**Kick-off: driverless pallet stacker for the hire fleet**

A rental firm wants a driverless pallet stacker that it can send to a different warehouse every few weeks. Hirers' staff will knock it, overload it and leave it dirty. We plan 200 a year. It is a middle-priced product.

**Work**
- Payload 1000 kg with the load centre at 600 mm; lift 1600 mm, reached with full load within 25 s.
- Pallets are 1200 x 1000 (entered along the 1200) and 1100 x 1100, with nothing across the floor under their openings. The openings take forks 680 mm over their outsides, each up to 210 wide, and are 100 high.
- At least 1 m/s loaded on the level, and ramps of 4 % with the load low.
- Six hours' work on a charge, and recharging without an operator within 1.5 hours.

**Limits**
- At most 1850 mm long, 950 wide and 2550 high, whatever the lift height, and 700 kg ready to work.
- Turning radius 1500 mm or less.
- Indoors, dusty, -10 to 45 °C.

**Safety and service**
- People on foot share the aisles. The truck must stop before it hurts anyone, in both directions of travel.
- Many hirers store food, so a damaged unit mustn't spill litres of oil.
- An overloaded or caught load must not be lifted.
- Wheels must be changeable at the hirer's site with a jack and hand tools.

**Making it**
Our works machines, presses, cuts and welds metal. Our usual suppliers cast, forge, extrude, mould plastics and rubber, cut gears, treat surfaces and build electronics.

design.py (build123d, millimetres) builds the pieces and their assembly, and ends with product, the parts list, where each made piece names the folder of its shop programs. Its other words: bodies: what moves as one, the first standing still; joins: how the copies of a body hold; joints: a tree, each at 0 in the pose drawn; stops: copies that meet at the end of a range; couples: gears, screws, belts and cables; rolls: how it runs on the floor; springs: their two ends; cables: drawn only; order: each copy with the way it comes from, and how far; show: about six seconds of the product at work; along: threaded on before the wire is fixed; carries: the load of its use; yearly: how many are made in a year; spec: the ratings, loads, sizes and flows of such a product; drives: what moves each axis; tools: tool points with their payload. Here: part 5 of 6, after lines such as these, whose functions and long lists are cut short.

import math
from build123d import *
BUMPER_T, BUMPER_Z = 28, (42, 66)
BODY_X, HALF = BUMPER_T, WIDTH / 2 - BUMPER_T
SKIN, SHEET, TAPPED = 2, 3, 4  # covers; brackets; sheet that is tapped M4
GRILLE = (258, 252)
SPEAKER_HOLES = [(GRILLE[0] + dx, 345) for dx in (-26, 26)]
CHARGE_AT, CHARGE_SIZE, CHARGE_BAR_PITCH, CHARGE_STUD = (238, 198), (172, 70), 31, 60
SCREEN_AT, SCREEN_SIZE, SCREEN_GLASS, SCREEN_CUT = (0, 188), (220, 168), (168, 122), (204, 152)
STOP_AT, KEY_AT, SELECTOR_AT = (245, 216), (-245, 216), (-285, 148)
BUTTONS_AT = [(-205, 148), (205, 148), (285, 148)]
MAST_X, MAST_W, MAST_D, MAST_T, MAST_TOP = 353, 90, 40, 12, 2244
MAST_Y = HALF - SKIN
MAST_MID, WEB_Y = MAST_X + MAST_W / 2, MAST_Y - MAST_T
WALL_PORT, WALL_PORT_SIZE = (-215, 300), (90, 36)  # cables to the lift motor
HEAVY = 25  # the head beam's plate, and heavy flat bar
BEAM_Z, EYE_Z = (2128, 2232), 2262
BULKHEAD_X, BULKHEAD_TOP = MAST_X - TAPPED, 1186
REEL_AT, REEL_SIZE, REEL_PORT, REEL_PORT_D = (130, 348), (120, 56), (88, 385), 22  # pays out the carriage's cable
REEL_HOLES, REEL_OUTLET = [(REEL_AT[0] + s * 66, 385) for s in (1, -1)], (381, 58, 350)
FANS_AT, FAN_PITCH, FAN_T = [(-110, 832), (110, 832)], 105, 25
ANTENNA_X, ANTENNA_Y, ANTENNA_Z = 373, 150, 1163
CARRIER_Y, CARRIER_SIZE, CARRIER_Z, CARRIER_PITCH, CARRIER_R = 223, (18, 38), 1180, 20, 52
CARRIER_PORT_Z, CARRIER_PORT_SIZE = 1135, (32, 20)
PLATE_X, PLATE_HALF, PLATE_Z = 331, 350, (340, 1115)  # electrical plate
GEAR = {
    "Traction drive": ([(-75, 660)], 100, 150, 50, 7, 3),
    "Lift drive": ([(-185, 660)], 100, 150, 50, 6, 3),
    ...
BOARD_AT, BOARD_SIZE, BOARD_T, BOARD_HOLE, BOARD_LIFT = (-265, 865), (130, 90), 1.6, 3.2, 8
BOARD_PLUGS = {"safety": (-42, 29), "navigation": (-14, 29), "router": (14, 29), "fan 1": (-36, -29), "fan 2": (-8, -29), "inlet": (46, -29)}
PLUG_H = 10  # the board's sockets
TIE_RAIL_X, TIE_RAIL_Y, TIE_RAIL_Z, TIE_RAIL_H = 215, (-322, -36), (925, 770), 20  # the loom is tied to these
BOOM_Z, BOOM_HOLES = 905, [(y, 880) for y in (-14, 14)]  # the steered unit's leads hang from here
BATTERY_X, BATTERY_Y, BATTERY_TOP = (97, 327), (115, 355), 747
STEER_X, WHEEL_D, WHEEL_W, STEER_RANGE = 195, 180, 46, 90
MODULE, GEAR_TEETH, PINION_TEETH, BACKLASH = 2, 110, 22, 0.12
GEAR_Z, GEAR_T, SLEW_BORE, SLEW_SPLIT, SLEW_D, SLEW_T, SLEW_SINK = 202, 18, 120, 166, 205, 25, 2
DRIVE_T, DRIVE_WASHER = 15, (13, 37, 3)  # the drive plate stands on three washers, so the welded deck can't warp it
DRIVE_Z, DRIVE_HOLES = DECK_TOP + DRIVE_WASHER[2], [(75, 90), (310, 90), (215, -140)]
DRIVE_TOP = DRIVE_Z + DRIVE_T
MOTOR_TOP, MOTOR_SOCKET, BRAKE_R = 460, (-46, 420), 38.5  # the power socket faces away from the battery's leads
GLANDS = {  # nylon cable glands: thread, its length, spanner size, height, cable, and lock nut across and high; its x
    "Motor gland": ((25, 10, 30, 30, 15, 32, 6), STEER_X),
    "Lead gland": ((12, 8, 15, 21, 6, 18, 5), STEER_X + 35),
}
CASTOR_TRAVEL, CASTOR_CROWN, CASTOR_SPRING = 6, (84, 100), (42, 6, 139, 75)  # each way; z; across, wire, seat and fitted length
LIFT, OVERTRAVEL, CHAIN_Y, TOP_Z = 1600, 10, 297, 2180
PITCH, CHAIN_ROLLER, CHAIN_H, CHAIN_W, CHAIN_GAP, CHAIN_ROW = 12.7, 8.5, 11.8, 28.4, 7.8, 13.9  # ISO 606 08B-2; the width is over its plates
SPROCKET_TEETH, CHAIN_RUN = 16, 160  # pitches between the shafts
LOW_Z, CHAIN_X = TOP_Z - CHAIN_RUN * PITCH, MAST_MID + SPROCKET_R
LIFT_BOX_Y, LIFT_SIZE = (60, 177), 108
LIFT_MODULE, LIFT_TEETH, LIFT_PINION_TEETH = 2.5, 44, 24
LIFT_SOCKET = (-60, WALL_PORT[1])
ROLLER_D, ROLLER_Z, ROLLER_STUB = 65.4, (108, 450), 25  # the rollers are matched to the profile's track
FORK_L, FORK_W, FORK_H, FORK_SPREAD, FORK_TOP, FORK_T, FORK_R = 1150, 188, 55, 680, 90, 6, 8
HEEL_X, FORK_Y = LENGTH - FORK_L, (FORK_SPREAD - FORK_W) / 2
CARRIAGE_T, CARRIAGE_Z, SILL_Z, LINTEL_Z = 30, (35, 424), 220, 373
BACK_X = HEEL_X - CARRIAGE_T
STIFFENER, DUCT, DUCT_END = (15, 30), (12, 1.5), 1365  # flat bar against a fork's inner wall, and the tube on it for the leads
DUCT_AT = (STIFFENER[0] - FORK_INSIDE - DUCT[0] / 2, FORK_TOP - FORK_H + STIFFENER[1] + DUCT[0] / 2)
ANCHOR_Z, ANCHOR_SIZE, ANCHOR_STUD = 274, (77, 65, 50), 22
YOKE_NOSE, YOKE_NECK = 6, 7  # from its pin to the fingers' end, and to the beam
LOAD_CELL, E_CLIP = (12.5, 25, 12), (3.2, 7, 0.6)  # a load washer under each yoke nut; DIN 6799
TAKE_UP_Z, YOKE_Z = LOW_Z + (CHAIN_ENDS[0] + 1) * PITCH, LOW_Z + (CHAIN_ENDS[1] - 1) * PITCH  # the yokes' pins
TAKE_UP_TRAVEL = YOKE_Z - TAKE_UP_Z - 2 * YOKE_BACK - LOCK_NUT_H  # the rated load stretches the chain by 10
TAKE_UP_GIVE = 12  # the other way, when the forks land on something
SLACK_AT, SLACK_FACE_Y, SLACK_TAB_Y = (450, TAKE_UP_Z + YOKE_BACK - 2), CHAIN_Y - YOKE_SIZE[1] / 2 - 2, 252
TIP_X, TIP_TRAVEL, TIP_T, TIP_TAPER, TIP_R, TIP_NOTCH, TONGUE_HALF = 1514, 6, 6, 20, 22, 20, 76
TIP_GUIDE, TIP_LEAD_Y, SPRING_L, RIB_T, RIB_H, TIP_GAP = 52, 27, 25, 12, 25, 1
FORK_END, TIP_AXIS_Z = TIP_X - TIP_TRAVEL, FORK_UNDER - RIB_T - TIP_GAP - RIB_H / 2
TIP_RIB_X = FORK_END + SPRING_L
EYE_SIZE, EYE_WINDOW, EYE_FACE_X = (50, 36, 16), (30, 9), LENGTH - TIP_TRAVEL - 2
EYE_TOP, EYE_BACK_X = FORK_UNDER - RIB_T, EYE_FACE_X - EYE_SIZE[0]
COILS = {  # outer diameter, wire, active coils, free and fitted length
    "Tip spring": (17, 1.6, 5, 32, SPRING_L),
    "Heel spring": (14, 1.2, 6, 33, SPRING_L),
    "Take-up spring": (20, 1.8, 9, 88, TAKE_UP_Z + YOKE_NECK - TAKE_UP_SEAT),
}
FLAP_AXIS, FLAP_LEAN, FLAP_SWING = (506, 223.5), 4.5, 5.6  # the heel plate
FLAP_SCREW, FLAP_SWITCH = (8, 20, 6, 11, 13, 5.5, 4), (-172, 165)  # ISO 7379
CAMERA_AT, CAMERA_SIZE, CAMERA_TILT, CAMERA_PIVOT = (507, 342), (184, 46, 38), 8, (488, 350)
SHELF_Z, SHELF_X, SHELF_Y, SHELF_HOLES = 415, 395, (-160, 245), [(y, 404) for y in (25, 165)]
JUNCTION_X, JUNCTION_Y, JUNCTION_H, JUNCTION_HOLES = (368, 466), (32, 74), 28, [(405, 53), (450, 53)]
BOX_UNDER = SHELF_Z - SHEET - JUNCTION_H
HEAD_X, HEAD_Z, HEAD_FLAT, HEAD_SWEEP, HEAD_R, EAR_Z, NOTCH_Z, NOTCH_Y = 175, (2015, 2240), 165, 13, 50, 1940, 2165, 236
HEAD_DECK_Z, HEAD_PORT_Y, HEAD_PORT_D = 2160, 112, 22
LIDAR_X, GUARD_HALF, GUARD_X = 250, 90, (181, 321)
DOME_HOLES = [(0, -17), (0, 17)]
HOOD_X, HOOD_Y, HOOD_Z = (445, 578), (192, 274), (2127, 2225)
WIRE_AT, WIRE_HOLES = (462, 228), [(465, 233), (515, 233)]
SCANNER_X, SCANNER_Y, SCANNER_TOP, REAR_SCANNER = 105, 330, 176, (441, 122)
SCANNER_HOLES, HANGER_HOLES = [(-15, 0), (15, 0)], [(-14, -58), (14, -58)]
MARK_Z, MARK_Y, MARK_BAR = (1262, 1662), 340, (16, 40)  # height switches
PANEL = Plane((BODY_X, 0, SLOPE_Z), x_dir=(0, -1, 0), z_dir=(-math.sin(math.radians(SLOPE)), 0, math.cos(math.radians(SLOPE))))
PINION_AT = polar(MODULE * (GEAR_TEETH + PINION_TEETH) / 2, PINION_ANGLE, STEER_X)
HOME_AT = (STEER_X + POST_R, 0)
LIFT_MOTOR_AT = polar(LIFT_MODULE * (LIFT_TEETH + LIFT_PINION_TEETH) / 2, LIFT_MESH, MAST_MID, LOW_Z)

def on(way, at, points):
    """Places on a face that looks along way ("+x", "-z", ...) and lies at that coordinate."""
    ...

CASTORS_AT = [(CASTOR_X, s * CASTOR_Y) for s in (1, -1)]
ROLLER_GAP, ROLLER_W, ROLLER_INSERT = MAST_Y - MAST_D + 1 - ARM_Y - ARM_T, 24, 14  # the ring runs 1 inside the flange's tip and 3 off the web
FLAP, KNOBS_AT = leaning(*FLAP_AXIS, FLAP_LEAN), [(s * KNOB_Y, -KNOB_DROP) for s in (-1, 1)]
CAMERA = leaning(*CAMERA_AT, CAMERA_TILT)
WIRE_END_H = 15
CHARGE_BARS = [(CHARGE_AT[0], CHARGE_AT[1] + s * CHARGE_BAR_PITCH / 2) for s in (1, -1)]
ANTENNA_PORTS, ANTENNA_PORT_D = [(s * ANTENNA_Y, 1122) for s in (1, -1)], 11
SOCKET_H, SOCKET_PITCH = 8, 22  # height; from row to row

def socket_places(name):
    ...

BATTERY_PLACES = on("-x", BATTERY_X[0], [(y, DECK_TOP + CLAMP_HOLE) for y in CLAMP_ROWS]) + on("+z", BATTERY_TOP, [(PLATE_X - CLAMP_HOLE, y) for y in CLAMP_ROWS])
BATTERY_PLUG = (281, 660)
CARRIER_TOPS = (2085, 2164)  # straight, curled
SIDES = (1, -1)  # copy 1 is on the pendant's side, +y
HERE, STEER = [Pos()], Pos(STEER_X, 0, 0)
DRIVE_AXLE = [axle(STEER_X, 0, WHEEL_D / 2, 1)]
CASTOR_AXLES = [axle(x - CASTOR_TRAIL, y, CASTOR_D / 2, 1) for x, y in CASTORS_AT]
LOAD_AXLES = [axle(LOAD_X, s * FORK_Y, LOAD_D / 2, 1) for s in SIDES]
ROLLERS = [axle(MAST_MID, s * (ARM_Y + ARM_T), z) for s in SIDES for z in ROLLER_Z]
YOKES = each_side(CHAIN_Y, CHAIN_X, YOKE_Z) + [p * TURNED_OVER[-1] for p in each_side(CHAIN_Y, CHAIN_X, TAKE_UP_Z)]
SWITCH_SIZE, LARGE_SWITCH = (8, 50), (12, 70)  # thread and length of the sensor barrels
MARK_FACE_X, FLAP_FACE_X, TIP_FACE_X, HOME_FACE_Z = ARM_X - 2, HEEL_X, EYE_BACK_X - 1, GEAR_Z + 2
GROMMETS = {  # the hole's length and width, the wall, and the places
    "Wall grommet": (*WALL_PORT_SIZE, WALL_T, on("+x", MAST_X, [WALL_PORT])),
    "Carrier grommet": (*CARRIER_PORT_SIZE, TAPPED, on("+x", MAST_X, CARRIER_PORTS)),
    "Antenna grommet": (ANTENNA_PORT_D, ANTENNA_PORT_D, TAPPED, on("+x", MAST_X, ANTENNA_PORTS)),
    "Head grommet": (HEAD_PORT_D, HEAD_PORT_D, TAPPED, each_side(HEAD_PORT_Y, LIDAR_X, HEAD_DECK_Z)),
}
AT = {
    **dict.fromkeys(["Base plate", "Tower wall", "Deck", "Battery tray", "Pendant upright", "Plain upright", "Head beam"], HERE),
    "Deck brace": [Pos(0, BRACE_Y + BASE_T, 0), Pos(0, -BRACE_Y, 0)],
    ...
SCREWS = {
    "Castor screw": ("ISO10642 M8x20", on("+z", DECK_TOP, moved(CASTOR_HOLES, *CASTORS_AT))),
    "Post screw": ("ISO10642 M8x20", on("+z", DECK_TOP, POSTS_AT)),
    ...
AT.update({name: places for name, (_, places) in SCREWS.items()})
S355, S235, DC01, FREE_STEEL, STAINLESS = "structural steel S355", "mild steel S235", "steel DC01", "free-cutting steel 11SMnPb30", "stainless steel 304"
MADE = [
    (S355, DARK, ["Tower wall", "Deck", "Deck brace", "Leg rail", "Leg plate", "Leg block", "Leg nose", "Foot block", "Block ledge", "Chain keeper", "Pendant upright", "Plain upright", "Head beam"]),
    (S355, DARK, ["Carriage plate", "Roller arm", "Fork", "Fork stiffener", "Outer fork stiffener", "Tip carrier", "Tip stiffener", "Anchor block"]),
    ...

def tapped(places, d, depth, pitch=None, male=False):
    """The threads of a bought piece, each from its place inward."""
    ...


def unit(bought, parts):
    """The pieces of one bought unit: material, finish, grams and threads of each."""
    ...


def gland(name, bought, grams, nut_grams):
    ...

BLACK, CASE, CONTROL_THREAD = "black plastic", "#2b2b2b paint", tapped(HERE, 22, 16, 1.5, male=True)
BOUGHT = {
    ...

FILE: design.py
    **unit("selector switch 22 mm, 2 positions", {"Mode selector": ("PA6", BLACK, 35, CONTROL_THREAD)}),
    **unit("mushroom-head emergency stop switch, 40 mm, twist release, 2 NC, for a 22 mm hole", {"Emergency stop button body": ("PA6", BLACK, 42, CONTROL_THREAD), "Emergency stop button": ("PA6", "#c8383c plastic", 14)}),
    **unit("guard collar 70 for a 22 mm stop button", {"Stop button guard": ("PA6", "#e3b81f plastic", 28)}),
    **unit("ring nut M22x1.5", {"Ring nut": ("brass", "nickel", 9, tapped([Pos(0, 0, -SKIN)], 22, 5, 1.5))}),
    **unit("pendant cradle", {"Pendant holder": ("ABS", "#e8961e plastic", 70)}),
    **unit("radio keypad pendant with its own cell", {"Pendant": ("ABS", "#e6e6e6 plastic", 220), "Pendant keypad": ("silicone", "#52c896 plastic", 6), "Pendant display": ("PC", "#33373b plastic", 2)}),
    **unit("lithium iron phosphate battery 51.2 V 80 Ah, steel case, with protection board, thermistors, heater, hand-charging socket, and fused charge and control ports", {"Battery": ("steel", CASE, 52000, tapped(BATTERY_PLACES, 6, 12))}),
    **unit("servo drive 48 V (70 V at most), 40 A, 100 A peak, CAN, safe torque off, through terminals for the brake", {"Traction drive": ("aluminium", CASE, 900)}),
    **unit("servo drive 48 V (70 V at most), 50 A, 120 A peak, CAN, safe torque off", {"Lift drive": ("aluminium", CASE, 950)}),
    **unit("servo drive 48 V (70 V at most), 10 A, 25 A peak, CAN, safe torque off", {"Steering drive": ("aluminium", CASE, 450)}),
    **unit("fuse 125 A 80 V in a covered holder", {"Main fuse": ("PA6-GF30 V0", BLACK, 120)}),
    **unit("contactor 150 A 80 V with a mirror contact, coil 24 V with suppressor", {"Contactor": ("PA6-GF30 V0", BLACK, 430)}),
    **unit("pre-charge relay 80 V with a 22 ohm 50 W resistor and its fuse, coil 24 V", {"Pre-charge relay": ("PA6-GF30 V0", BLACK, 180)}),
    **unit("braking chopper 62 V with its resistor, 1500 W for 20 s, and a thermal cut-out that opens at 100 C", {"Braking chopper": ("aluminium", "aluminium", 900)}),
    **unit("covered two-pole bus bar 160 A, with branch fuses of 50, 63, 15 and 30 A", {"Bus bar": ("PA6-GF30 V0", "#9a9a9a plastic", 320)}),
    **unit("fused DC converter 48 V to 24 V, 240 W", {"Converter": ("aluminium", "aluminium", 650)}),
    **unit("navigation controller, 24 V 30 W, CAN and Ethernet", {"Navigation controller": ("aluminium", CASE, 1500)}),
    **unit("safety controller, two channels, with speed monitor and two-pole tested outputs of 2 A, 24 V 5 W", {"Safety controller": ("PC V0", "#e3b81f plastic", 500)}),
    **unit("Wi-Fi and 5G router with Ethernet switch, outside antennas, 24 V 8 W", {"Router": ("aluminium", "#33455e paint", 420)}),
    "Board standoff": {"bought": "STANDOFF M3x12"},
    "Plate standoff": {"bought": "STANDOFF M4x18"},
    **gland("Motor gland", "nylon cable gland M25 x 1.5 with its lock nut", 20, 5),
    **gland("Lead gland", "nylon cable gland M12 x 1.5 with its lock nut", 4, 1),
    **unit("spring cable reel without slip rings, 2 m of unbroken 6 mm cable for 24 V, data and a safe bus", {"Cable reel": ("PA6", "#2e2e2e plastic", 750)}),
    **unit("axial fan 120 x 120 x 25, 24 V 3 W", {"Fan": ("PBT-GF30", BLACK, 110), "Fan rotor": ("PBT-GF30", "#2e2e2e plastic", 50)}),
    **unit("blade antenna, stud M6", {"Antenna": ("ABS", "#3a3a3a plastic", 25, tapped(HERE, 6, 10, male=True))}),
    "Antenna nut": {"bought": "ISO4035 M6"},
    "Clinch nut": {"bought": "CLINCH M6"},
    **unit("swaged wire terminal with an M4 stud", {"Wire end": (STAINLESS, "stainless steel", 3, tapped(HERE, 4, 8, male=True))}),
    "Wire end nut": {"bought": "ISO4032 M4"},
    **{name: {"bought": f"cable grommet for a {a} x {b} hole, wall {t}", "material": "rubber EPDM", "finish": "black rubber", "grams": (a + b) * t // 60 + 1} for name, (a, b, t, _) in GROMMETS.items()},
    **unit("cable carrier 18 x 38, pitch 20, 45 links", {"Straight cable carrier": ("PA6", "#454545 plastic", 300)}),
    **unit("cable carrier 18 x 38, pitch 20, 59 links", {"Curled cable carrier": ("PA6", "#454545 plastic", 390)}),
    **unit("draw-wire absolute encoder, two channels, 2 m, 24 V", {"Draw-wire encoder": ("aluminium", "#3c3c3c paint", 650, tapped(on("+z", HOOD_Z[1] - SHEET, WIRE_HOLES), 4, 10))}),
    **unit("navigation lidar, 360 degrees, 24 V 10 W", {
        "Lidar foot": ("aluminium", CASE, 200), "Lidar band": ("PC", "#2fc9a6 plastic", 80), "Navigation lidar": ("aluminium", CASE, 450),
        "Lidar window": ("PC", "#3d1418 plastic", 110), "Lidar cap": ("aluminium", CASE, 50)}),
    **unit("3D obstacle sensor on a ball-joint stalk, 24 V 7 W", {
        "Dome stalk": ("aluminium", "#1c1c1c paint", 170, tapped(on("+z", 0, DOME_HOLES), 4, 10)), "Dome sensor": ("aluminium", "#1c1c1c paint", 220), "Dome window": ("PC", "#707070 plastic", 90)}),
    **unit("safety laser scanner, 270 degrees, 3 m field, 24 V 4 W", {"Safety scanner": ("aluminium", "#1d3557 paint", 190, tapped(on("+z", 0, SCANNER_HOLES), 4, 8)), "Scanner window": ("PC", "#15151a plastic", 60)}),
    **{name: {"bought": standard} for name, (standard, _) in SCREWS.items()},
}
PIECES = {name: {"folder": name.lower().replace(" ", "_").replace("-", "_"), "material": material, "finish": finish} for material, finish, names in MADE for name in names}
PIECES.update(BOUGHT)
for name, places, d, depth in (  # the fine threads that take the sensor barrels
    ("Drive plate", on("+z", DRIVE_TOP, [HOME_AT]), 12, DRIVE_T),
    ("Carriage plate", on("+x", HEEL_X, [FLAP_SWITCH]), 8, CARRIAGE_T),
    ("Slack switch tab", on("+y", FORK_T / 2, [SLACK_AT]), 8, FORK_T),
    ("Tip rib", on("-x", TIP_RIB_X, [(0, TIP_AXIS_Z)]), 12, RIB_T),
):
    PIECES[name]["threads"] = tapped(places, d, depth, 1)


def every(*names, only=None):
    """The copies of these pieces; only: their numbers."""
    return [f"{name}-{k}" for name in names for k in only or range(1, len(AT[name]) + 1)]


def share(n, *names, of=2):
    """The n-th of so many equal shares of each piece's copies."""
    return [copy for name in names for copy in every(name)[(n - 1) * len(AT[name]) // of : n * len(AT[name]) // of]]


def joined(how, one, other):
    """Each copy of one piece joined to its own copy of the other, in their order."""
    a, b = every(one), every(other)
    return [[copy, b[k * len(b) // len(a)], how] for k, copy in enumerate(a)]


SHAFT_END_PARTS, BEARING_RINGS = ("Shaft washer", "Shaft end screw, thread lock"), ("Shaft bearing inner ring", "Shaft bearing outer ring")
YOKE_PARTS = ("Chain yoke", "Connecting link", "Connecting link middle plate", "Connecting link cover plate", "Link clip")
BODIES = {
    "chassis": every("Base plate"),
    "steering head": every("Wheel gearbox", "Traction motor", "Traction brake", "Traction encoder", "Ring gear", "Steering dog", "Slewing bearing inner ring", "Gear screw, thread lock", "Dog screw, thread lock"),
    "drive wheel": every("Drive wheel", "Drive tyre"),
    "pinion": every("Steering output", "Pinion", "Pinion key", "Pinion washer", "Pinion screw, thread lock"),
    "lower shaft": every("Lower shaft", "Lift gear", "Long shaft spacer", "Gear key", "Sprocket key", "Shaft bearing inner ring", "Sprocket") + every(*SHAFT_END_PARTS, only=(1, 2)),
    "lift pinion": every("Lift output", "Lift pinion", "Output key") + every(*SHAFT_END_PARTS, only=[5]),
    **{f"idler {n}": share(n, "Idler sprocket") for n in (1, 2)},
    "carriage": every(
        "Carriage plate", "Roller arm", "Fork", "Fork stiffener", "Outer fork stiffener", "Fork duct", "Tip carrier", "Tip stiffener", "Tip bush", "Mast roller stud", "Mast roller cover",
        "Anchor block", "Anchor block screw", "Anchor stud", "Anchor nut", "Anchor lock nut", "Chain load cell", "Yoke nut", "Yoke lock nut", "Take-up spring",
        "Slack switch tab", "Slack chain switch", "Slack switch nut", "Wire end", "Wire end nut",
        "Tip spring", "Tip photo sensor", "Photo sensor screw, thread lock", "Hinge fixed leaf", "Hinge screw, thread lock", "Heel spring", "Heel switch", "Heel switch nut",
        "Depth camera", "Camera bracket", "Camera screw, thread lock", "Camera bracket screw", "Carriage shelf", "Shelf screw, thread lock", "Junction box", "Junction box screw", "Trunk gland",
    ) + share(1, *YOKE_PARTS) + share(1, "Clinch nut", of=3),
    "heel plate": every("Heel plate", "Hinge moving leaf", "Heel knob", "Heel stop screw, thread lock"),
    **{f"take-up {n}": share(n + 2, *YOKE_PARTS, of=4) for n in (1, 2)},
    **{f"mast roller {n}": [f"Mast roller-{n}"] for n in (1, 2, 3, 4)},
    **{f"tip {n}": share(n, "Tip cheek left", "Tip cheek right", "Tip rib", "Tip guide screw, thread lock", "Tip switch", "Tip switch nut") for n in (1, 2)},
    **{f"castor plunger {n}": share(n, "Castor plunger") for n in (1, 2)},
    **{f"castor {n}": share(n, "Castor fork") for n in (1, 2)},
    **{f"castor wheels {n}": share(n, "Castor wheels", "Castor tyre") for n in (1, 2)},
    **{f"load wheel {n}": share(n, "Load wheel", "Load tyre", "Wheel bearing outer ring") for n in (1, 2)},
}

UPRIGHTS = every("Pendant upright", "Plain upright")
JOINS = [
    # Chassis, mast and carriage: MAG fillet welds, made in a jig and coated afterwards
    *[j for name in ("Base plate", "Deck brace", "Deck", "Leg rail", "Foot block", "Pendant upright", "Plain upright") for j in joined("weld", name, "Tower wall")],
    *joined("weld", "Deck brace", "Base plate"), *joined("weld", "Deck brace", "Deck"), *joined("weld", "Slot liner", "Base plate"), *joined("weld", "Battery tray", "Deck"),
    *[[rail, other, "weld"] for n in (1, 2) for rail in share(n, "Leg rail") for other in share(n, "Leg plate", "Leg block", "Leg nose")],
    *[[f"{name}-{n}", f"Leg rail-{n + 1}", "weld"] for n in (1, 2) for name in ("Foot block", "Chain keeper")], *joined("weld", "Chain keeper", "Tower wall"),
    *[[ledge, other, "weld"] for n, other in enumerate(("Tower wall-1", "Head beam-1"), 1) for ledge in share(n, "Block ledge")],
    *[[upright_copy, other, "weld"] for n, upright_copy in enumerate(UPRIGHTS, 1) for other in (f"Foot block-{n}", "Head beam-1")],  # full penetration at the foot
    # Each fork's heel has full penetration, under a hollow fillet 8 up the plate and 16 along the fork; its toes, and those at the arms' feet, are ground
    *[j for name in ("Roller arm", "Fork", "Fork stiffener", "Outer fork stiffener", "Slack switch tab") for j in joined("weld", name, "Carriage plate")],
    *[j for name in ("Fork stiffener", "Outer fork stiffener", "Tip carrier", "Tip stiffener") for j in joined("weld", name, "Fork")],
    *[[bar, other, "weld"] for n in (1, 2) for bar in share(n, "Fork stiffener", "Outer fork stiffener") for other in share(n, "Tip carrier")],
    *[[f"Tip stiffener-{n}", f"Tip carrier-{2 * n - 1}", "weld"] for n in (1, 2)],
    *joined("weld", "Fork duct", "Fork stiffener"),
    *joined("press", "Mast roller stud", "Roller arm"), *joined("weld", "Mast roller stud", "Roller arm"),  # from the arm's inner face; masked for coating
    # Sheet metal: TIG stitches, and spot welds where it laps
    *[j for name in ("Tip cheek left", "Tip cheek right") for j in joined("weld", name, "Tip rib")],
    *[j for name in ("Cover strap", "Cover post", "Panel rim", "Shell lug", "Upper shell lug") for j in joined("weld", name, "Shell")], *joined("weld", "Panel ledge", "Panel rim"),
    *[j for name in ("Lidar guard", "Dome box", "Head conduit") for j in joined("weld", name, "Head deck")], *joined("weld", "Hinge moving leaf", "Heel plate"),
    *joined("press", "Wheel bearing outer ring", "Load wheel"),
    *[[ring_copy, seat, "press"] for ring_copy, seat in zip(every("Shaft bearing outer ring"), every("Bearing block", "Gearbox block"))],
    *joined("press", "Shaft bearing inner ring", "Lower shaft"),  # a close push fit on the h6 bar, up to the spacer; the end screw then clamps it
    *joined("press", "Tip bush", "Tip carrier"),
    *joined("press", "Connecting link cover plate", "Connecting link"),  # with the chain tool; a slip-fit link would tire sooner than the chain
    *joined("press", "Plate standoff", "Bulkhead"), *joined("press", "Board standoff", "Electrical plate"),
    *[[nut, other, "press"] for n, other in enumerate(every("Camera bracket", "Electrical plate", "Bulkhead"), 1) for nut in share(n, "Clinch nut", of=3)],
    ["Pendant-1", "Pendant holder-1", "rests"],
    ["Pendant display-1", "Pendant-1", "glue"],  # self-adhesive, as bought
]

X, Y, Z = [1, 0, 0], [0, 1, 0], [0, 0, 1]


def joint(name, kind, on_body, moves, at, axis, **more):
    return {"name": name, "type": kind, "on": on_body, "moves": moves, "at": list(at), "axis": axis, **more}


JOINTS = [
    joint("steering", "hinge", "chassis", "steering head", (STEER_X, 0, DRIVE_Z - SLEW_T / 2), Z, range=[-STEER_RANGE, STEER_RANGE]),
    joint("traction", "hinge", "steering head", "drive wheel", DRIVE_AXLE[0].position, Y),
    joint("lift", "slide", "chassis", "carriage", (MAST_MID, 0, sum(ROLLER_Z) / 2), Z, range=[0, LIFT + OVERTRAVEL]),
    joint("pinion", "hinge", "chassis", "pinion", (*PINION_AT, DRIVE_TOP), Z),
    joint("lower shaft", "hinge", "chassis", "lower shaft", (MAST_MID, 0, LOW_Z), [0, -1, 0]),
    joint("lift pinion", "hinge", "chassis", "lift pinion", (LIFT_MOTOR_AT[0], LIFT_BOX_Y[1], LIFT_MOTOR_AT[1]), [0, -1, 0]),
    *[joint(f"idler {n}", "hinge", "chassis", f"idler {n}", p.position, [0, -1, 0]) for n, p in enumerate(AT["Idler sprocket"], 1)],
    joint("heel plate", "hinge", "carriage", "heel plate", (FLAP_AXIS[0], 0, FLAP_AXIS[1]), Y, range=[0, FLAP_SWING]),
    *[joint(f"take-up {n}", "slide", "carriage", f"take-up {n}", p.position, Z, range=[-TAKE_UP_GIVE, TAKE_UP_TRAVEL], holds_by="load") for n, p in enumerate(YOKES[2:], 1)],  # the chain holds it down
    *[joint(f"mast roller {n}", "hinge", "carriage", f"mast roller {n}", (p * Pos(0, 0, ROLLER_GAP + ROLLER_W / 2)).position, Y) for n, p in enumerate(ROLLERS, 1)],
    *[joint(f"tip {n}", "slide", "carriage", f"tip {n}", (FORK_END, s * FORK_Y + TIP_GUIDE, TIP_AXIS_Z), [-1, 0, 0], range=[0, TIP_TRAVEL]) for n, s in enumerate(SIDES, 1)],
    *[joint(f"castor spring {n}", "slide", "chassis", f"castor plunger {n}", (*p, 130), Z, range=[-CASTOR_TRAVEL, CASTOR_TRAVEL], holds_by="load") for n, p in enumerate(CASTORS_AT, 1)],  # the floor holds it up
    *[joint(f"castor {n}", "hinge", f"castor plunger {n}", f"castor {n}", (*p, 115), Z) for n, p in enumerate(CASTORS_AT, 1)],
    *[joint(f"castor wheels {n}", "hinge", f"castor {n}", f"castor wheels {n}", p.position, Y) for n, p in enumerate(CASTOR_AXLES, 1)],
    *[joint(f"load wheel {n}", "hinge", "chassis", f"load wheel {n}", p.position, Y) for n, p in enumerate(LOAD_AXLES, 1)],
]
COUPLES = [
    {"follows": "pinion", "drive": "steering", "ratio": -GEAR_TEETH / PINION_TEETH, "between": ["Pinion-1", "Ring gear-1"]},
    {"follows": "lower shaft", "drive": "lift", "ratio": 360 / (SPROCKET_TEETH * PITCH), "between": ["Sprocket-1", "Chain yoke-1"], "belt": "Lift chain-1"},
    {"follows": "lift pinion", "drive": "lower shaft", "ratio": -LIFT_TEETH / LIFT_PINION_TEETH, "between": ["Lift pinion-1", "Lift gear-1"]},
    *[{"follows": f"idler {n}", "drive": "lower shaft", "ratio": 1, "between": [f"Idler sprocket-{n}", f"Sprocket-{n}"], "belt": f"Lift chain-{n}"} for n in (1, 2)],
]
STOPS = [
    {"joint": "lift", "at": 0, "between": ["Roller arm-1", "Bottom buffer-1"]},
    {"joint": "lift", "at": LIFT + OVERTRAVEL, "between": ["Mast roller-2", "Top buffer-1"]},
    {"joint": "heel plate", "at": 0, "between": ["Heel stop screw, thread lock-1", "Carriage plate-1"]},
    {"joint": "heel plate", "at": FLAP_SWING, "between": ["Heel plate-1", "Carriage plate-1"]},
    *[{"joint": f"take-up {n}", "at": TAKE_UP_TRAVEL, "between": [f"Chain yoke-{n + 2}", f"Yoke lock nut-{2 * n}"]} for n in (1, 2)],
    *[{"joint": f"tip {n}", "at": 0, "between": [f"Tip guide screw, thread lock-{2 * n - 1}", f"Tip carrier-{2 * n}"]} for n in (1, 2)],
    *[{"joint": f"tip {n}", "at": TIP_TRAVEL, "between": [f"Tip cheek left-{n}", f"Tip stiffener-{n}"]} for n in (1, 2)],
    *[{"joint": f"castor spring {n}", "at": s * CASTOR_TRAVEL, "between": share(n, "Castor plunger", "Castor housing")} for n in (1, 2) for s in SIDES],
]
SPRINGS = [
    {"copy": f"{name}-{n}", "from": ["carriage", list(p.position)], "to": [body.format((n + 1) // 2), list((p * Pos(0, 0, COILS[name][4])).position)]}
    for name, body in zip(COILS, ("tip {}", "heel plate", "take-up {}")) for n, p in enumerate(AT[name], 1)
] + [{"copy": f"Castor spring-{n}", "from": ["chassis", [*p, sum(CASTOR_SPRING[2:])]], "to": [f"castor plunger {n}", [*p, CASTOR_SPRING[2]]]} for n, p in enumerate(CASTORS_AT, 1)]

BEND = 3.8  # a tied cable's radius, in diameters
RED, POWER, MOTOR, SIGNAL, DATA = "red rubber", "black rubber", "orange rubber", "#3a3a3a rubber", "green rubber"


def tied(body, d, corners):
    """Points and headings of a cable that is tied to a body along these corners; a corner's fourth number is its radius."""
    points = [Vector(*c[:3]) for c in corners]
    ways = [(b - a).normalized() for a, b in zip(points, points[1:])]
    through = [(points[0], ways[0])]
    for corner, p, a, b in (c for c in zip(corners[1:], points[1:], ways, ways[1:]) if c[2].get_angle(c[3]) > 1):
        r, half = corner[3] if len(corner) > 3 else BEND * d, math.radians(a.get_angle(b)) / 2
        reach, bulge = r * math.tan(half), r / math.cos(half) - r
        through += [(p - a * reach, a), (p + (b - a).normalized() * bulge, (a + b).normalized()), (p + b * reach, b)]
    return [[body, [round(v, 3) for v in p], [round(v, 4) for v in way]] for p, way in [*through, (points[-1], ways[-1])]]


def cable(d, finish, corners, body="chassis", then=None):
    """then: the moving body that it hangs across to, and its corners there."""
    return {"d": d, "finish": finish, "through": tied(body, d, corners) + (tied(then[0], d, then[1]) if then else [])}


def wired(d, finish, lane, start, end, *more, then=None):
    """From a socket out to its lane at that x, across the lane, and along x to end."""
    return cable(d, finish, [start, (lane, *start[1:]), (lane, *end[1:3]), end, *more], then=then)


def on_rails(d, y, behind=False):
    """Where a lead is tied to the upper rail and to the lower one."""
    x = TIE_RAIL_X + SHEET + d / 2 if behind else TIE_RAIL_X - d / 2
    return (x, y, TIE_RAIL_Z[0] + 25), (x, y, TIE_RAIL_Z[1] - 25)


def loomed(d, finish, y, start, end, *more, behind=False):
    """From a socket above the tie rails, down them at y, and along x to end."""
    upper, lower = on_rails(d, y, behind)
    return cable(d, finish, [start, (upper[0], *start[1:]), upper, lower, (lower[0], *end[1:3]), end, *more])


def steered(d, finish, corners, gland_name, end):
    """Down through its gland in the boom, and from there free to the drive unit."""
    x = GLANDS[gland_name][1]
    return cable(d, finish, [*corners, (x, 0, corners[-1][2]), (x, 0, BOOM_Z - 12)], then=("steering head", [(STEER_X + end[0], 0, end[1] + k) for k in (15, 0)]))


def socket(name, n, copy=1):
    return tuple((AT[name][copy - 1] * Pos(*socket_places(name)[n - 1], GEAR[name][3] + SOCKET_H)).position)


def plug(name):
    return tuple((AT["Distribution board"][0] * Pos(*BOARD_PLUGS[name], BOARD_T + PLUG_H)).position)


def pole(n):
    """The battery's six sockets, in two rows."""
    return BATTERY_PLUG[0] + 24 * (1 - (n - 1) % 3), BATTERY_Y[0] - 14, BATTERY_PLUG[1] + (8 if n > 3 else -8)


def from_battery(d, finish, n, end, *between):
    """Down beside the battery, and across on the side that the steered motor's cable never swings to."""
    x, y, z = pole(n)
    return cable(d, finish, [pole(n), (x, y - 40, z), *between, (end[0] - 45, *end[1:]), end])


def down_to_battery(n):
    x, y, z = pole(n)
    return [(x, y - 40, BATTERY_TOP + 60), (x, y - 40, z), pole(n)]


def to_panel(d, finish, lane, start, at, *between, depth=40):
    back, clear = (tuple(PANEL.from_local_coords((*at, -k))) for k in (depth, depth + 25))
    return cable(d, finish, [start, (lane, *start[1:]), *between, clear, back])


def down_the_side(d, finish, lane, start, x, y, low, *more):
    """Over the tie rails to the shell's side, and down it to that height."""
    return cable(d, finish, [start, (lane, *start[1:]), (lane, 0.9 * y, RISER_TOP + 25), (x, y, RISER_TOP - 50), (x, y, low), *more])


def to_reel(d, finish, lane, start, y):
    """Down the electrical plate and through its window."""
    x, track = PLATE_X - 12, y - 22
    return cable(d, finish, [start, (lane, *start[1:]), (lane, track, RISER_TOP + 10), (x, track, RISER_TOP - 40), (x, track, 600), (x, y, REEL_PORT[1]), (MAST_X - 10, y, REEL_PORT[1])])


def up_carrier(y):
    """Through the bulkhead to the foot of a carrier, where a lead turns up into it."""
    return MAST_X + CARRIER_SIZE[0] / 2, y, CARRIER_PORT_Z - 4


def port(s, x):
    """A socket in the junction box's side."""
    return x, JUNCTION_Y[s > 0], SHELF_Z - SHEET - JUNCTION_H / 2


def to_fork_tip(s, lane, y, *ends, then=None):
    """From the junction box down the carriage's back, through the fork's duct, and through the holes in the tip's carriers at y."""
    box, drop, track, z = port(s, 448 + 10 * lane), s * (204 + 6 * lane), s * (FORK_Y + DUCT_AT[0] - 2.1 + 4.2 * lane), DUCT_AT[1]
    down = [box, (box[0], drop, box[2]), *[(BACK_X - 3, v, h) for v, h in ((drop, 340), (drop, 150 - 3 * lane), (track, 105 - 3 * lane), (track, z))]]
    return cable(4, SIGNAL, [*down, (DUCT_END + 21, track, z), (DUCT_END + 27, s * (FORK_Y + y), TIP_AXIS_Z), *[(x, s * (FORK_Y + v), h) for x, v, h in ends]], "carriage", then)


def to_load_cells(s):
    """From the junction box to a yoke's rear load cell, and from that round the chain to the front one."""
    rear, front, rim, z, box = CHAIN_X - ANCHOR_STUD, CHAIN_X + ANCHOR_STUD, LOAD_CELL[1] / 2, YOKE_Z - YOKE_NECK + LOAD_CELL[2] / 2, port(s, 416)
    lead = [box, (box[0], s * (SHELF_Y[1] + 5), box[2]), (rear, s * (CHAIN_Y - 30), z), (rear, s * (CHAIN_Y - rim), z)]
    link = [(x, s * (CHAIN_Y + y), z) for x, y in ((rear, rim), (rear, 27), (front, 27), (front, rim))]
    return [cable(3, SIGNAL, corners, "carriage") for corners in (lead, link)]


NAV, SAFE, RISER_Y, RISER_TOP, UNDER_BEAM = "Navigation controller", "Safety controller", 378, 930, BEAM_Z[0] - 16
TRACTION, HOIST, STEERING = "Traction drive", "Lift drive", "Steering drive"
MOTOR_X, MARK_TAIL, CURL = LIFT_MOTOR_AT[0], MARK_FACE_X - SWITCH_SIZE[1] + 3, (MAST_X + CARRIER_SIZE[0] / 2 + 2 * CARRIER_R, CARRIER_TOPS[1] + CARRIER_R)
CHARGE_PLUS, CHARGE_MINUS = (CHARGE_AT[0] + CHARGE_STUD, RISER_Y - 1, CHARGE_BARS[0][1] + 4), (CHARGE_AT[0] - CHARGE_STUD + 4, RISER_Y - 1, CHARGE_BARS[1][1])
PORT_Z, SOCKET_X, EYE_LEAD = WALL_PORT[1], STEER_X + MOTOR_SOCKET[0], (-12, EYE_TOP - EYE_SIZE[2] / 2)

# Rails
#   48 V drives: battery 51.2 V 80 Ah, main fuse 125 A, contactors 1 and 2 in series, bus bar with a fuse for each drive; 16 mm2, 80 A lasting, 125 A peak.
#     Contactor 2 shuts first; the pre-charge relay then fills the drives through 22 ohm (2.3 A) across contactor 1, which shuts after 1 s.
#     The chopper burns what lowering and braking return (0.9 kW for 16 s) when the battery is full, cold or cut off. It starts at 62 V, above the
#     58.4 V at which charging ends; its thermal cut-out drops both contactors.
#   48 V charge: charging bars, contactor 3 (shut only when docked, and with contactors 1 and 2 open), the battery's fused charge port; 16 mm2, 80 A for an hour.
#     The battery warms itself before it takes charge below 0 C; a flat one is charged at its own socket behind the service cover.
#   24 V control: converter on the battery's fused outlet, switched by the key; 10 A, 6.3 A drawn, through the distribution board's fuses
# Motors; each drive takes its commands and its 24 V logic supply from the navigation controller, by one CAN chain that ends in a terminator
#   traction, 35 A and 90 A peak: traction drive, 4 x 6 mm2; its two-channel encoder to that drive; brake 24 V 0.9 A from the safety controller,
#     by the drive's through terminals and a screened pair in the motor's cable. Both leads are robot cable for 360 degrees a metre, and twist by 210.
#   lift, 45 A and 70 A peak: lift drive, 4 x 10 mm2; its encoder to that drive; brake 24 V 0.9 A from the safety controller
#   steering, 5 A and 13 A peak: steering drive, 4 x 1 mm2; its encoder to that drive; no brake
# Stop circuit, all at the safety controller, with reset button and mode selector
#   Each brake is spring-applied and hangs on a two-pole output that is tested by pulses, so no single short holds it open.
#   stop button and bumper, two channels each, and the chopper's cut-out: torque off at the three drives, brakes on, and both contactors drop;
#     their mirror contacts are read back
#   three scanners, tip switches, slack chain switches: torque off and brakes on; the contactors stay shut. Tip and slack chain switches are damped
#     at rest, so a dead or loose one stops the truck.
#   chain load cells: over 12.1 kN in all (1100 kg) or 7 kN on one chain (a fork caught), the lift only lowers; under 0.3 kN on either (slack or broken),
#     it stops. The lift drive's current limit, set to 14 kN, backs them up.
#   Speed and steering angle come through each drive's safety cable, height from the draw-wire encoder and both height switches. Limits: 0.3 m/s forks
#     first or with the forks above 300; the lift creeps over its last 30 and stops at 0 and 1600.
#   The rear scanner guards only the lane between the forks, 300 ahead; once it has seen anything
#     there the truck creeps at 30 mm/s, from which it stops within the cheeks' 6. Nothing guards the legs under raised forks, or the tips' swing, so the
#     truck travels body first, and goes forks first or turns on the spot only in marked zones that people keep out of, with the speaker sounding.
# Sensors and the rest
#   navigation controller: screen, start and pause buttons, speaker, battery data, steering home switch, contactor 3
#   carriage: the reel's trunk, always taut and unbroken, through a gland to the junction box's terminals; camera and heel switch go on to the navigation
#     controller; load cells, tip switches
#   router: lidar and dome sensor (24 V and Ethernet in one cable), both antennas; fans 24 V 0.13 A each from the board's switch
CABLES = [
    # 48 V
    from_battery(9, RED, 1, socket("Main fuse", 1), (300, 60, 540), (245, 0, 534)),
    wired(9, RED, 225, socket("Main fuse", 2), socket("Contactor", 3)),
    wired(9, RED, 210, socket("Contactor", 1), socket("Contactor", 3, 2)),
    wired(9, RED, 225, socket("Contactor", 1, 2), socket("Bus bar", 1)),
    from_battery(9, POWER, 2, socket("Bus bar", 5), (275, 60, 455), (268, -55, 455)),
    wired(11, POWER, 195, socket("Bus bar", 2), socket(TRACTION, 3)),
    wired(12, POWER, 180, socket("Bus bar", 3), socket(HOIST, 1)),
    wired(7, POWER, 200, socket("Bus bar", 6), socket(STEERING, 1)),
    wired(8, POWER, 210, socket("Bus bar", 4), socket("Braking chopper", 2)),
    *[loomed(4, RED, -272 - 8 * n, socket("Pre-charge relay", 1 + n), socket("Contactor", 4, n), behind=True) for n in (1, 2)],
    wired(9, RED, 225, socket("Contactor", 1, 3), (CHARGE_PLUS[0], RISER_Y - 1, 800), CHARGE_PLUS),
    cable(9, RED, [socket("Contactor", 3, 3), (225, *socket("Contactor", 3, 3)[1:]), (225, 150, 850), *down_to_battery(4)]),
    cable(9, POWER, [CHARGE_MINUS, (CHARGE_AT[0], *CHARGE_MINUS[1:]), (CHARGE_AT[0], RISER_Y - 1, BATTERY_TOP + 15), (pole(5)[0], 250, BATTERY_TOP + 40), *down_to_battery(5)]),
    # 24 V
    from_battery(7, POWER, 3, socket("Converter", 1), (262, 60, 475), (256, -55, 475)),
    wired(8, POWER, 250, socket("Converter", 2), plug("inlet")),
    to_panel(4, SIGNAL, 255, socket("Converter", 3), KEY_AT, (255, socket("Converter", 3)[1], RISER_TOP + 25)),
    wired(6, POWER, 245, plug("navigation"), socket(NAV, 6)),
    wired(7, POWER, 232, plug("safety"), socket(SAFE, 7)),
    wired(6, POWER, 260, plug("router"), socket("Router", 6)),
    *[wired(3, POWER, 270 - 8 * n, plug(f"fan {n}"), (PLATE_X - 2, y, z + 76), (PLATE_X - 2, y, z + 60)) for n, (y, z) in enumerate(FANS_AT, 1)],
    # Commands
    loomed(6, DATA, -50, socket(NAV, 5), socket(TRACTION, 1)),
    wired(6, DATA, 240, socket(TRACTION, 2), socket(HOIST, 4)),
    wired(6, DATA, 232, socket(HOIST, 6), socket(STEERING, 5)),
    # Traction and steering
    steered(15, MOTOR, [socket(TRACTION, 6), (on_rails(15, 0)[0][0], *socket(TRACTION, 6)[1:]), *on_rails(15, -125)[::-1], (*on_rails(15, -125)[0][:2], 995)], "Motor gland", MOTOR_SOCKET),
    steered(6, DATA, [socket(TRACTION, 5), (on_rails(6, 0)[0][0], *socket(TRACTION, 5)[1:]), *on_rails(6, -90)[::-1], (*on_rails(6, -90)[0][:2], 975)], "Lead gland", (0, MOTOR_TOP)),
    loomed(5, POWER, -52, socket(SAFE, 4), socket(TRACTION, 7), behind=True),

    cable(4, POWER, [(x, y, MOTOR_SOCKET[1] - 15) for x, y in ((SOCKET_X, 12), (SOCKET_X, 34), (STEER_X - math.sqrt(BRAKE_R**2 - 34**2), 34))], "steering head"),
    cable(8, MOTOR, [socket(STEERING, 2), (PINION_AT[0], *socket(STEERING, 2)[1:]), (PINION_AT[0], -200, DRIVE_TOP + 140), (PINION_AT[0], PINION_AT[1] - 30, DRIVE_TOP + 140)]),
    wired(6, DATA, 165, socket(STEERING, 3), (*PINION_AT, 520), (*PINION_AT, DRIVE_TOP + 188)),
    cable(4, SIGNAL, [socket(NAV, 12), (250, *socket(NAV, 12)[1:]), (250, 40, RISER_TOP + 10), (PLATE_X - 2, 36, RISER_TOP - 40), (PLATE_X - 2, 36, 760), (PLATE_X - 2, 0, 700), (PLATE_X - 2, 0, 360), (*HOME_AT, 310), (*HOME_AT, HOME_FACE_Z + LARGE_SWITCH[1])]),
    # Lift
    wired(18, MOTOR, 150, socket(HOIST, 2), (MOTOR_X, -200, PORT_Z), (MOTOR_X, *LIFT_SOCKET)),
    wired(6, DATA, 170, socket(HOIST, 3), (MOTOR_X, -218, PORT_Z), (MOTOR_X, -218, LIFT_MOTOR_AT[1]), (MOTOR_X, -145, LIFT_MOTOR_AT[1])),
    loomed(5, POWER, -200, socket(SAFE, 21), (380, -182, PORT_Z), (380, -96, PORT_Z, 15.5), (380, -96, LIFT_MOTOR_AT[1] + 52)),
    *[wired(3, SIGNAL, 246 - 6 * n, socket(SAFE, 14 + n), (MAST_X + 3, y, BULKHEAD_TOP + 9), (MAST_X + 3, y, z - 40), (MAST_X + 3, MARK_Y - 22, z), (MARK_TAIL, MARK_Y - 22, z), (MARK_TAIL, MARK_Y - 2.5, z))
      for n, y, z in zip((1, 2), (MAST_Y - MAST_D - 5.5, MAST_Y - MAST_D - 2), MARK_Z)],
    wired(5, DATA, 225, socket(SAFE, 8), up_carrier(CARRIER_Y + 10), (up_carrier(0)[0], CARRIER_Y + 10, UNDER_BEAM), (410, CARRIER_Y + 10, 2145), (HOOD_X[0] + 2, CARRIER_Y + 10, 2145)),
    cable(1, "steel", [(*WIRE_AT, 2095), (*WIRE_AT, 2090)], then=("carriage", [(*WIRE_AT, SHELF_Z + WIRE_END_H + k) for k in (5, 0)])),
    # Stop circuit
    *[loomed(7, SIGNAL, y, socket(SAFE, k), socket(name, n)) for k, y, name, n in ((5, -70, TRACTION, 4), (6, -170, HOIST, 5), (14, -260, STEERING, 4))],
    *[loomed(5, SIGNAL, y, socket(SAFE, 11 + n), socket("Contactor", 2, n), behind=True) for n, y in ((1, -140), (2, -240))],
    wired(4, SIGNAL, 245, socket(SAFE, 20), socket("Pre-charge relay", 1)),
    loomed(4, SIGNAL, -105, socket(SAFE, 22), socket("Braking chopper", 1)),
    to_panel(6, SIGNAL, 235, socket(SAFE, 19), STOP_AT),
    to_panel(4, SIGNAL, 195, socket(SAFE, 10), BUTTONS_AT[0]),
    to_panel(4, SIGNAL, 245, socket(SAFE, 9), SELECTOR_AT),
    *[down_the_side(5, DATA, 200, socket(SAFE, n), SCANNER_X + 10, s * (RISER_Y + 3), SCANNER_TOP - 20, (SCANNER_X + 10, s * (SCANNER_Y + 30), SCANNER_TOP - 20)) for n, s in ((2, 1), (11, -1))],
    loomed(5, DATA, -232, socket(SAFE, 18), (374, -232, PORT_Z), (374, -232, 105), (374, -110, 105), (REAR_SCANNER[0], -70, 105), (REAR_SCANNER[0], -30, 105)),
    down_the_side(4, SIGNAL, 228, socket(SAFE, 17), 323, -RISER_Y, BUMPER_Z[1] + 3, (323, -HALF - 12, BUMPER_Z[1] + 3)),
    # Navigation
    wired(6, DATA, 235, socket(NAV, 11), socket(SAFE, 1)),
    wired(6, DATA, 185, socket(NAV, 10), socket("Router", 1)),
    wired(4, SIGNAL, 245, socket(NAV, 2), socket("Contactor", 2, 3)),
    cable(5, DATA, [socket(NAV, 3), (240, *socket(NAV, 3)[1:]), (240, 150, 900), *down_to_battery(6)]),
    to_panel(7, DATA, 215, socket(NAV, 9), SCREEN_AT, depth=32),
    to_panel(4, SIGNAL, 215, socket(NAV, 8), BUTTONS_AT[1]),
    to_panel(4, SIGNAL, 175, socket(NAV, 7), BUTTONS_AT[2]),
    down_the_side(4, SIGNAL, 170, socket(NAV, 1), GRILLE[0], -RISER_Y - 5, SPEAKER_HOLES[0][1] + 10),
    wired(6, DATA, 255, socket("Router", 2), up_carrier(CARRIER_Y), (up_carrier(0)[0], CARRIER_Y, UNDER_BEAM), (300, CARRIER_Y, UNDER_BEAM), (LIDAR_X, HEAD_PORT_Y, UNDER_BEAM), (LIDAR_X, HEAD_PORT_Y, 2198), (LIDAR_X, 52, 2198)),
    wired(6, DATA, 260, socket("Router", 5), up_carrier(-CARRIER_Y), (up_carrier(0)[0], -CARRIER_Y, CURL[1], CARRIER_R - 1), (CURL[0], -CARRIER_Y, CURL[1], CARRIER_R - 1), (CURL[0], -CARRIER_Y, UNDER_BEAM - 6), (380, 0, UNDER_BEAM - 6), (LIDAR_X, 0, UNDER_BEAM - 6), (LIDAR_X, 0, HEAD_Z[0])),
    *[wired(4, POWER, 256 - 2 * n, socket("Router", n), (ANTENNA_X, y, z), (ANTENNA_X, y, ANTENNA_Z - 10)) for n, (y, z) in enumerate(ANTENNA_PORTS, 3)],
    # Carriage
    to_reel(6, DATA, 238, socket(NAV, 4), REEL_PORT[0] + 4),
    to_reel(5, SIGNAL, 238, socket(SAFE, 3), REEL_PORT[0] - 4),
    cable(6, POWER, [REEL_OUTLET, (*REEL_OUTLET[:2], REEL_OUTLET[2] + 5)], then=("carriage", [(*REEL_OUTLET[:2], BOX_UNDER + k) for k in (-23, 10)])),
    cable(6, DATA, [(435, 60, BOX_UNDER), (435, 60, 332), tuple(CAMERA.from_local_coords((60, 0, -CAMERA_SIZE[2])))], "carriage"),
    cable(4, SIGNAL, [port(-1, 436), (436, FLAP_SWITCH[0], port(-1, 0)[2]), (436, *FLAP_SWITCH), (FLAP_FACE_X - SWITCH_SIZE[1], *FLAP_SWITCH)], "carriage"),
    *[cable(4, SIGNAL, [port(s, 426), (426, s * 150, port(s, 0)[2]), (SLACK_AT[0], s * 195, SLACK_AT[1]), (SLACK_AT[0], s * (SLACK_FACE_Y - SWITCH_SIZE[1]), SLACK_AT[1])], "carriage") for s in SIDES],
    *[lead for s in SIDES for lead in to_load_cells(s)],
    *[to_fork_tip(s, 0, -TIP_LEAD_Y, (EYE_BACK_X - 35, -TIP_LEAD_Y, TIP_AXIS_Z), (EYE_BACK_X - 12, *EYE_LEAD), (EYE_BACK_X, *EYE_LEAD)) for s in SIDES],
    *[to_fork_tip(s, 1, 0, (FORK_END - HEAVY, 0, TIP_AXIS_Z), then=(f"tip {n}", [(TIP_FACE_X - LARGE_SWITCH[1] - k, s * FORK_Y, TIP_AXIS_Z) for k in (5, 0)])) for n, s in enumerate(SIDES, 1)],
]


WAYS = {f"{sign}{axis}": [int(f"{sign}1") * (axis == k) for k in "xyz"] for sign in "+-" for axis in "xyz"}
OUT_OF_PANEL, INTO_PANEL = list(PANEL.z_dir), list(-PANEL.z_dir)


def put(copies, way=None, travel=60, **more):
    copies = [c for name in copies for c in (every(name) if name in AT else [name])]
    return {"put": copies, **({"from": WAYS[way] if isinstance(way, str) else way, "travel": travel} if way else {}), **more}


def along_axes(name, travel, only=None, back=False):
    """Steps that bring copies in along their own z, those of one direction together."""
    ways = {}
    for copy, place in zip(every(name), AT[name]):
        if not only or int(copy.rpartition("-")[2]) in only:
            ways.setdefault(tuple(round(v, 4) + 0.0 for v in Plane(place).z_dir * (-1 if back else 1)), []).append(copy)
    return [put(copies, list(way), travel) for way, copies in ways.items()]


def screw(name, only=None):
    return along_axes(name, int(SCREWS[name][0].split("x")[1]) + 2, only)


def group(name, steps, way=None, travel=60, **more):
    return [{"group": name, "steps": steps}, put([f"@{name}"], way, travel, **more)]


def driven_end(n):
    out, rings = [0, SIDES[n - 1], 0], every(*BEARING_RINGS, only=[n])
    return [
        *group(f"block {n}", [put([f"Bearing block-{n}"]), put(rings, out, 35)], out, 75),
        put([f"Sprocket key-{n}"], path=[[5, 0, 0], [0, 45 * out[1], 0]]), put([f"Sprocket-{n}"], out, 50), put([f"Shaft washer-{n}"], out, 10), *screw("Shaft end screw, thread lock", [n]),
    ]


def idle_end(n):
    out = [0, SIDES[n - 1], 0]
    return [put([f"Axle block-{n}"], out, 75), put(share(n, "Idler sprocket", "Idler race"), out, 40), put([f"Shaft washer-{n + 2}"], out, 10), *screw("Shaft end screw, thread lock", [n + 2])]


def load_wheel(n):
    a, b = 2 * n - 1, 2 * n
    rings = ("Wheel bearing inner ring", "Wheel bearing outer ring")
    return group(f"load roller {n}", [
        put(share(n, "Load wheel", "Load tyre")), put(every(*rings, only=[a]), "+y", 20), put([f"Wheel sleeve-{n}"], "-y", 70), put(every(*rings, only=[b]), "-y", 20),
        *along_axes("Wheel cap", 10, [a, b]),
    ], "-z", 85)


def anchor(n):
    return group(f"anchor {n}", [
        put([f"Chain yoke-{n}"]), put(share(n, "Anchor stud"), "-z", 60), put(share(n, "Chain load cell"), "+z", 40), put(share(n, "Yoke nut"), "+z", 30), put(share(n, "Yoke lock nut"), "-z", 180),
        put([f"Chain yoke-{n + 2}"], "-z", 150), put([f"Connecting link middle plate-{n}"], "+z", 40), put([f"Connecting link middle plate-{n + 2}"], "-z", 125),
        put(share(n, "Take-up spring"), "-z", 125), put(share(n, "Anchor lock nut"), "-z", 90),
    ], "+z", 90)


def fork_tip(n):
    return group(f"fork tip {n}", [
        put([f"Tip rib-{n}"]), put(share(n, "Tip cheek left", "Tip cheek right"), "+x", 30),
        put([f"Tip switch-{n}"], "-x", 80), put([f"Tip switch nut-{n}"], "+x", 55),
    ], "+x", 140)


ORDER = [
    put(["Base plate"]), put(["Tower wall"], "+x"), put(["Leg rail"], "+x"), put(every("Leg plate", only=(1, 3)), "-z"), put(["Leg block", "Leg nose"], "+z"), put(every("Leg plate", only=(2, 4)), "+z"), put(["Foot block"], "+z"),
    put(UPRIGHTS, "+z"), put(["Head beam"], "-x"), put(["Block ledge", "Chain keeper"], "+x"), put(["Slot liner"], "+z"), put(["Deck brace"], "+z", 300), put(["Deck"], "+z", 100), put(["Battery tray"], "+z"),
    *load_wheel(1), *load_wheel(2), put(["Load wheel pin"], "+y", 130), *along_axes("Wheel pin screw, thread lock", 40),
    put(["Castor housing", "Castor plunger", "Castor spring", "Castor fork", "Castor wheels", "Castor tyre"], "-z", 250), *screw("Castor screw"),
    put(["Battery slide"], "+z"), *screw("Slide screw"), put(["Bottom buffer"], "+z", 20), put(["Wall grommet"], "+x", 20),
    *group("rear scanner", [put(["Rear sensor bracket"]), put(["Safety scanner-3", "Scanner window-3"], "-z"), *screw("Sensor screw", [5, 6])], "+x", 130), *screw("Rear bracket screw, thread lock"),
    *group("lift drive", [
        put(["Lower shaft"]), put(["Long shaft spacer"], "-y", 500), *driven_end(2),
        *group("lift gearmotor", [
            put(["Gearbox block"]), put(every(*BEARING_RINGS, only=[3]), "-y", 30),
            put(["Lift gearbox", "Lift output", "Lift motor", "Lift brake", "Lift encoder"], "-y", 70), *screw("Gearbox screw, thread lock"),
            put(["Output key"], path=[list(Plane(AT["Output key"][0]).z_dir * 6), [0, 50, 0]]), put(["Lift pinion"], "+y", 50), put(["Shaft washer-5"], "+y", 10), *screw("Shaft end screw, thread lock", [5]),
        ], "+y", 470),
        *along_axes("Gear key", 10), put(["Lift gear"], "+y", 120), *driven_end(1),
    ], "+x", 130), *screw("Lower block screw"), *screw("Gearbox block screw"), put(["Gear cover"], "+x", 110), *screw("Gear cover screw, thread lock"),
    *[put([f"Steering post-{n}"], path=[[0, -100 * s, 0], [0, 0, -230]]) for n, s in enumerate(SIDES, 1)], *screw("Post screw"), put(["Drive plate washer"], "+z", 20),
    *group("drive unit", [
        put(["Wheel gearbox", "Drive wheel", "Drive tyre", "Traction motor", "Traction brake", "Traction encoder"]), put(["Ring gear"], "+z", 270),
        put(["Slewing bearing inner ring", "Slewing bearing outer ring"], "+z", 250), *screw("Gear screw, thread lock"), put(["Steering dog"], "-z", 10), *screw("Dog screw, thread lock"),
        put(["Drive plate"], "+z", 230), *screw("Slewing bearing screw"),
        *group("steering gearmotor", [
            put(["Steering reducer", "Steering motor", "Steering encoder", "Steering output"]),
            put(["Pinion key"], "+x", 8), put(["Pinion"], "-z", 35), put(["Pinion washer"], "-z", 10), *screw("Pinion screw, thread lock"),
        ], "+z", 80), *along_axes("Reducer screw", 210),
        put(["Steering home switch"], "+z", 60), put(["Home switch nut"], "+z", 25),
    ], "+z", 340), *screw("Drive plate screw, thread lock"),
    *[step for n in (1, 2) for step in group(f"corner scanner {n}", [
        put([f"Corner sensor hanger-{n}"]), put(every("Safety scanner", "Scanner window", only=[n]), "-z"), *screw("Sensor screw", [2 * n - 1, 2 * n]),
    ], "-x", 120)], *screw("Hanger screw"),
    *group("bulkhead", [
        put(["Bulkhead"]), put(["Plate standoff", "Carrier grommet", "Antenna grommet", *share(3, "Clinch nut", of=3)], "+x", 20), put(["Fan", "Fan rotor"], "-x", 30), *screw("Fan screw"),
        put(["Antenna bracket"], "+x", 20), *screw("Antenna bracket screw"), put(["Antenna"], "+z", 20), put(["Antenna nut"], "-z", 12),
    ], "-x", 60), *screw("Bulkhead screw, thread lock"), put(["Cable reel"], "+x", 130), *screw("Reel screw, thread lock"),
    *group("fork carriage", [
        put(["Carriage plate"]), put(["Fork"], "+x"), put(["Fork stiffener", "Outer fork stiffener"], "-z"), put(["Fork duct"], "-x", 900), put(["Tip carrier"], "-z"), put(["Tip stiffener"], "-z"), put(["Roller arm", "Slack switch tab"], "-x"),
        *[put(share(n, name), way, 30) for name in ("Mast roller stud", "Mast roller", "Mast roller cover") for n, way in ((1, "+y"), (2, "-y"))],
        put(["Anchor block"], "-x"), *screw("Anchor block screw"),
        *anchor(1), *anchor(2), put(["Anchor nut"], "-z", 25), *along_axes("Slack chain switch", 60, back=True), *along_axes("Slack switch nut", 30),
        *along_axes("Tip bush", 20), put(["Tip spring"], "+x", 10), *fork_tip(1), *fork_tip(2), put(["Tip guide screw, thread lock"], "-x", 140),
        put(["Tip photo sensor"], "-z", 35), *screw("Photo sensor screw, thread lock"),
        put(["Heel switch"], "-x", 40), put(["Heel switch nut"], "-x", 25), put(["Heel spring"], "+x", 20),
        *group("heel flap", [put(["Hinge fixed leaf", "Hinge moving leaf"]), put(["Heel plate"], "+x", 20)], path=[[0, 0, 30], [60, 0, 0]]), *screw("Hinge screw, thread lock"),
        put(["Heel knob"], list(FLAP.z_dir), 10), *along_axes("Heel stop screw, thread lock", 50),
        *group("camera", [put(["Camera bracket"]), put(share(1, "Clinch nut", of=3), "-z", 5), put(["Depth camera"], "-z"), *screw("Camera screw, thread lock")], "+x", 60), *screw("Camera bracket screw"),
        put(["Carriage shelf"], "-x", 20), *screw("Shelf screw, thread lock"), put(["Junction box"], "-x", 80), *screw("Junction box screw"), put(["Trunk gland"], "-z", 10),
        put(["Wire end"], "+z", 10), put(["Wire end nut"], "-z", 8),
    ], "+z", MAST_TOP),
    *[step for n, way in ((1, "-y"), (2, "+y")) for step in group(f"stop {n}", [put([f"Top stop-{n}"]), put([f"Top buffer-{n}"], "-z", 20)], way, 40)],
    *screw("Top stop screw"), *along_axes("Stop disc", 20), *screw("Stop disc screw"), put(["Mast cap"], "+z", 20), *screw("Cap screw, thread lock"),
    *group("idler axle", [put(["Top shaft"]), *idle_end(1), *idle_end(2)], "+x", 100), *screw("Top block screw"), *screw("Axle screw, thread lock"),
    put(["Lift chain"], in_place="threaded"),
    *[put(share(n, "Connecting link", of=4), path=[[0, -46 * s, 0], [0, 0, 40], [120, 0, 0]]) for n, s in enumerate(SIDES, 1)],
    *[put(share(n + 2, "Connecting link", of=4), path=[[0, -120 * s, 0], [120, 0, 0]]) for n, s in enumerate(SIDES, 1)],
    *[put(every("Connecting link cover plate", only=(n, n + 2)), path=[[0, 8 * s, 0], [0, 0, 150], [120, 0, 0]]) for n, s in enumerate(SIDES, 1)], put(["Link clip"], "-x", 8),
    *group("control gear", [
        put(["Electrical plate"]), put(["Board standoff", *share(2, "Clinch nut", of=3)], "+x", 15), put(list(GEAR), "-x", 20), *screw("Case screw, nylon patch"), put(["Distribution board"], "-x", 10), *screw("Board screw"),
        put(["Tie rail", "Cable boom"], "-x", 20), *screw("Rail screw, thread lock"), put(list(GLANDS), "+z", 15), put([f"{name} nut" for name in GLANDS], "-z", 12),
    ], "-x", 20), *screw("Plate screw"),
    put(["Straight cable carrier"], "+x", 20), put(["Curled cable carrier"], "+z", 1100), *screw("Carrier screw"),
    *group("hood", [put(["Encoder hood"]), put(["Draw-wire encoder"], "-z", 100), *screw("Draw-wire screw")], "+z", 140), *screw("Hood screw, thread lock"),
    *group("sensor head", [
        put(["Head deck"]), put(["Lidar guard", "Head conduit"], "+z", 20), put(["Dome box"], "-z", 20), put(["Head grommet"], "+z", 10),
        put(["Dome stalk", "Dome sensor", "Dome window"], "-z", 20), *screw("Stalk screw"),
        put(["Lidar foot", "Lidar band", "Navigation lidar", "Lidar window", "Lidar cap"], "+z", 90), *screw("Foot screw"),
    ], "-x", 60), *screw("Head deck screw, thread lock"), put(["Head cover"], "-x", 280), *screw("Head cover screw"),
    put(["Switch block"], "-x", 20), *screw("Switch block screw"), put(["Height switch"], "-x", 30), *along_axes("Height switch nut", 35),
    put(["Pendant holder"], "+y", 20), *screw("Holder screw"), put(["Pendant", "Pendant keypad", "Pendant display"], "+z", 120),
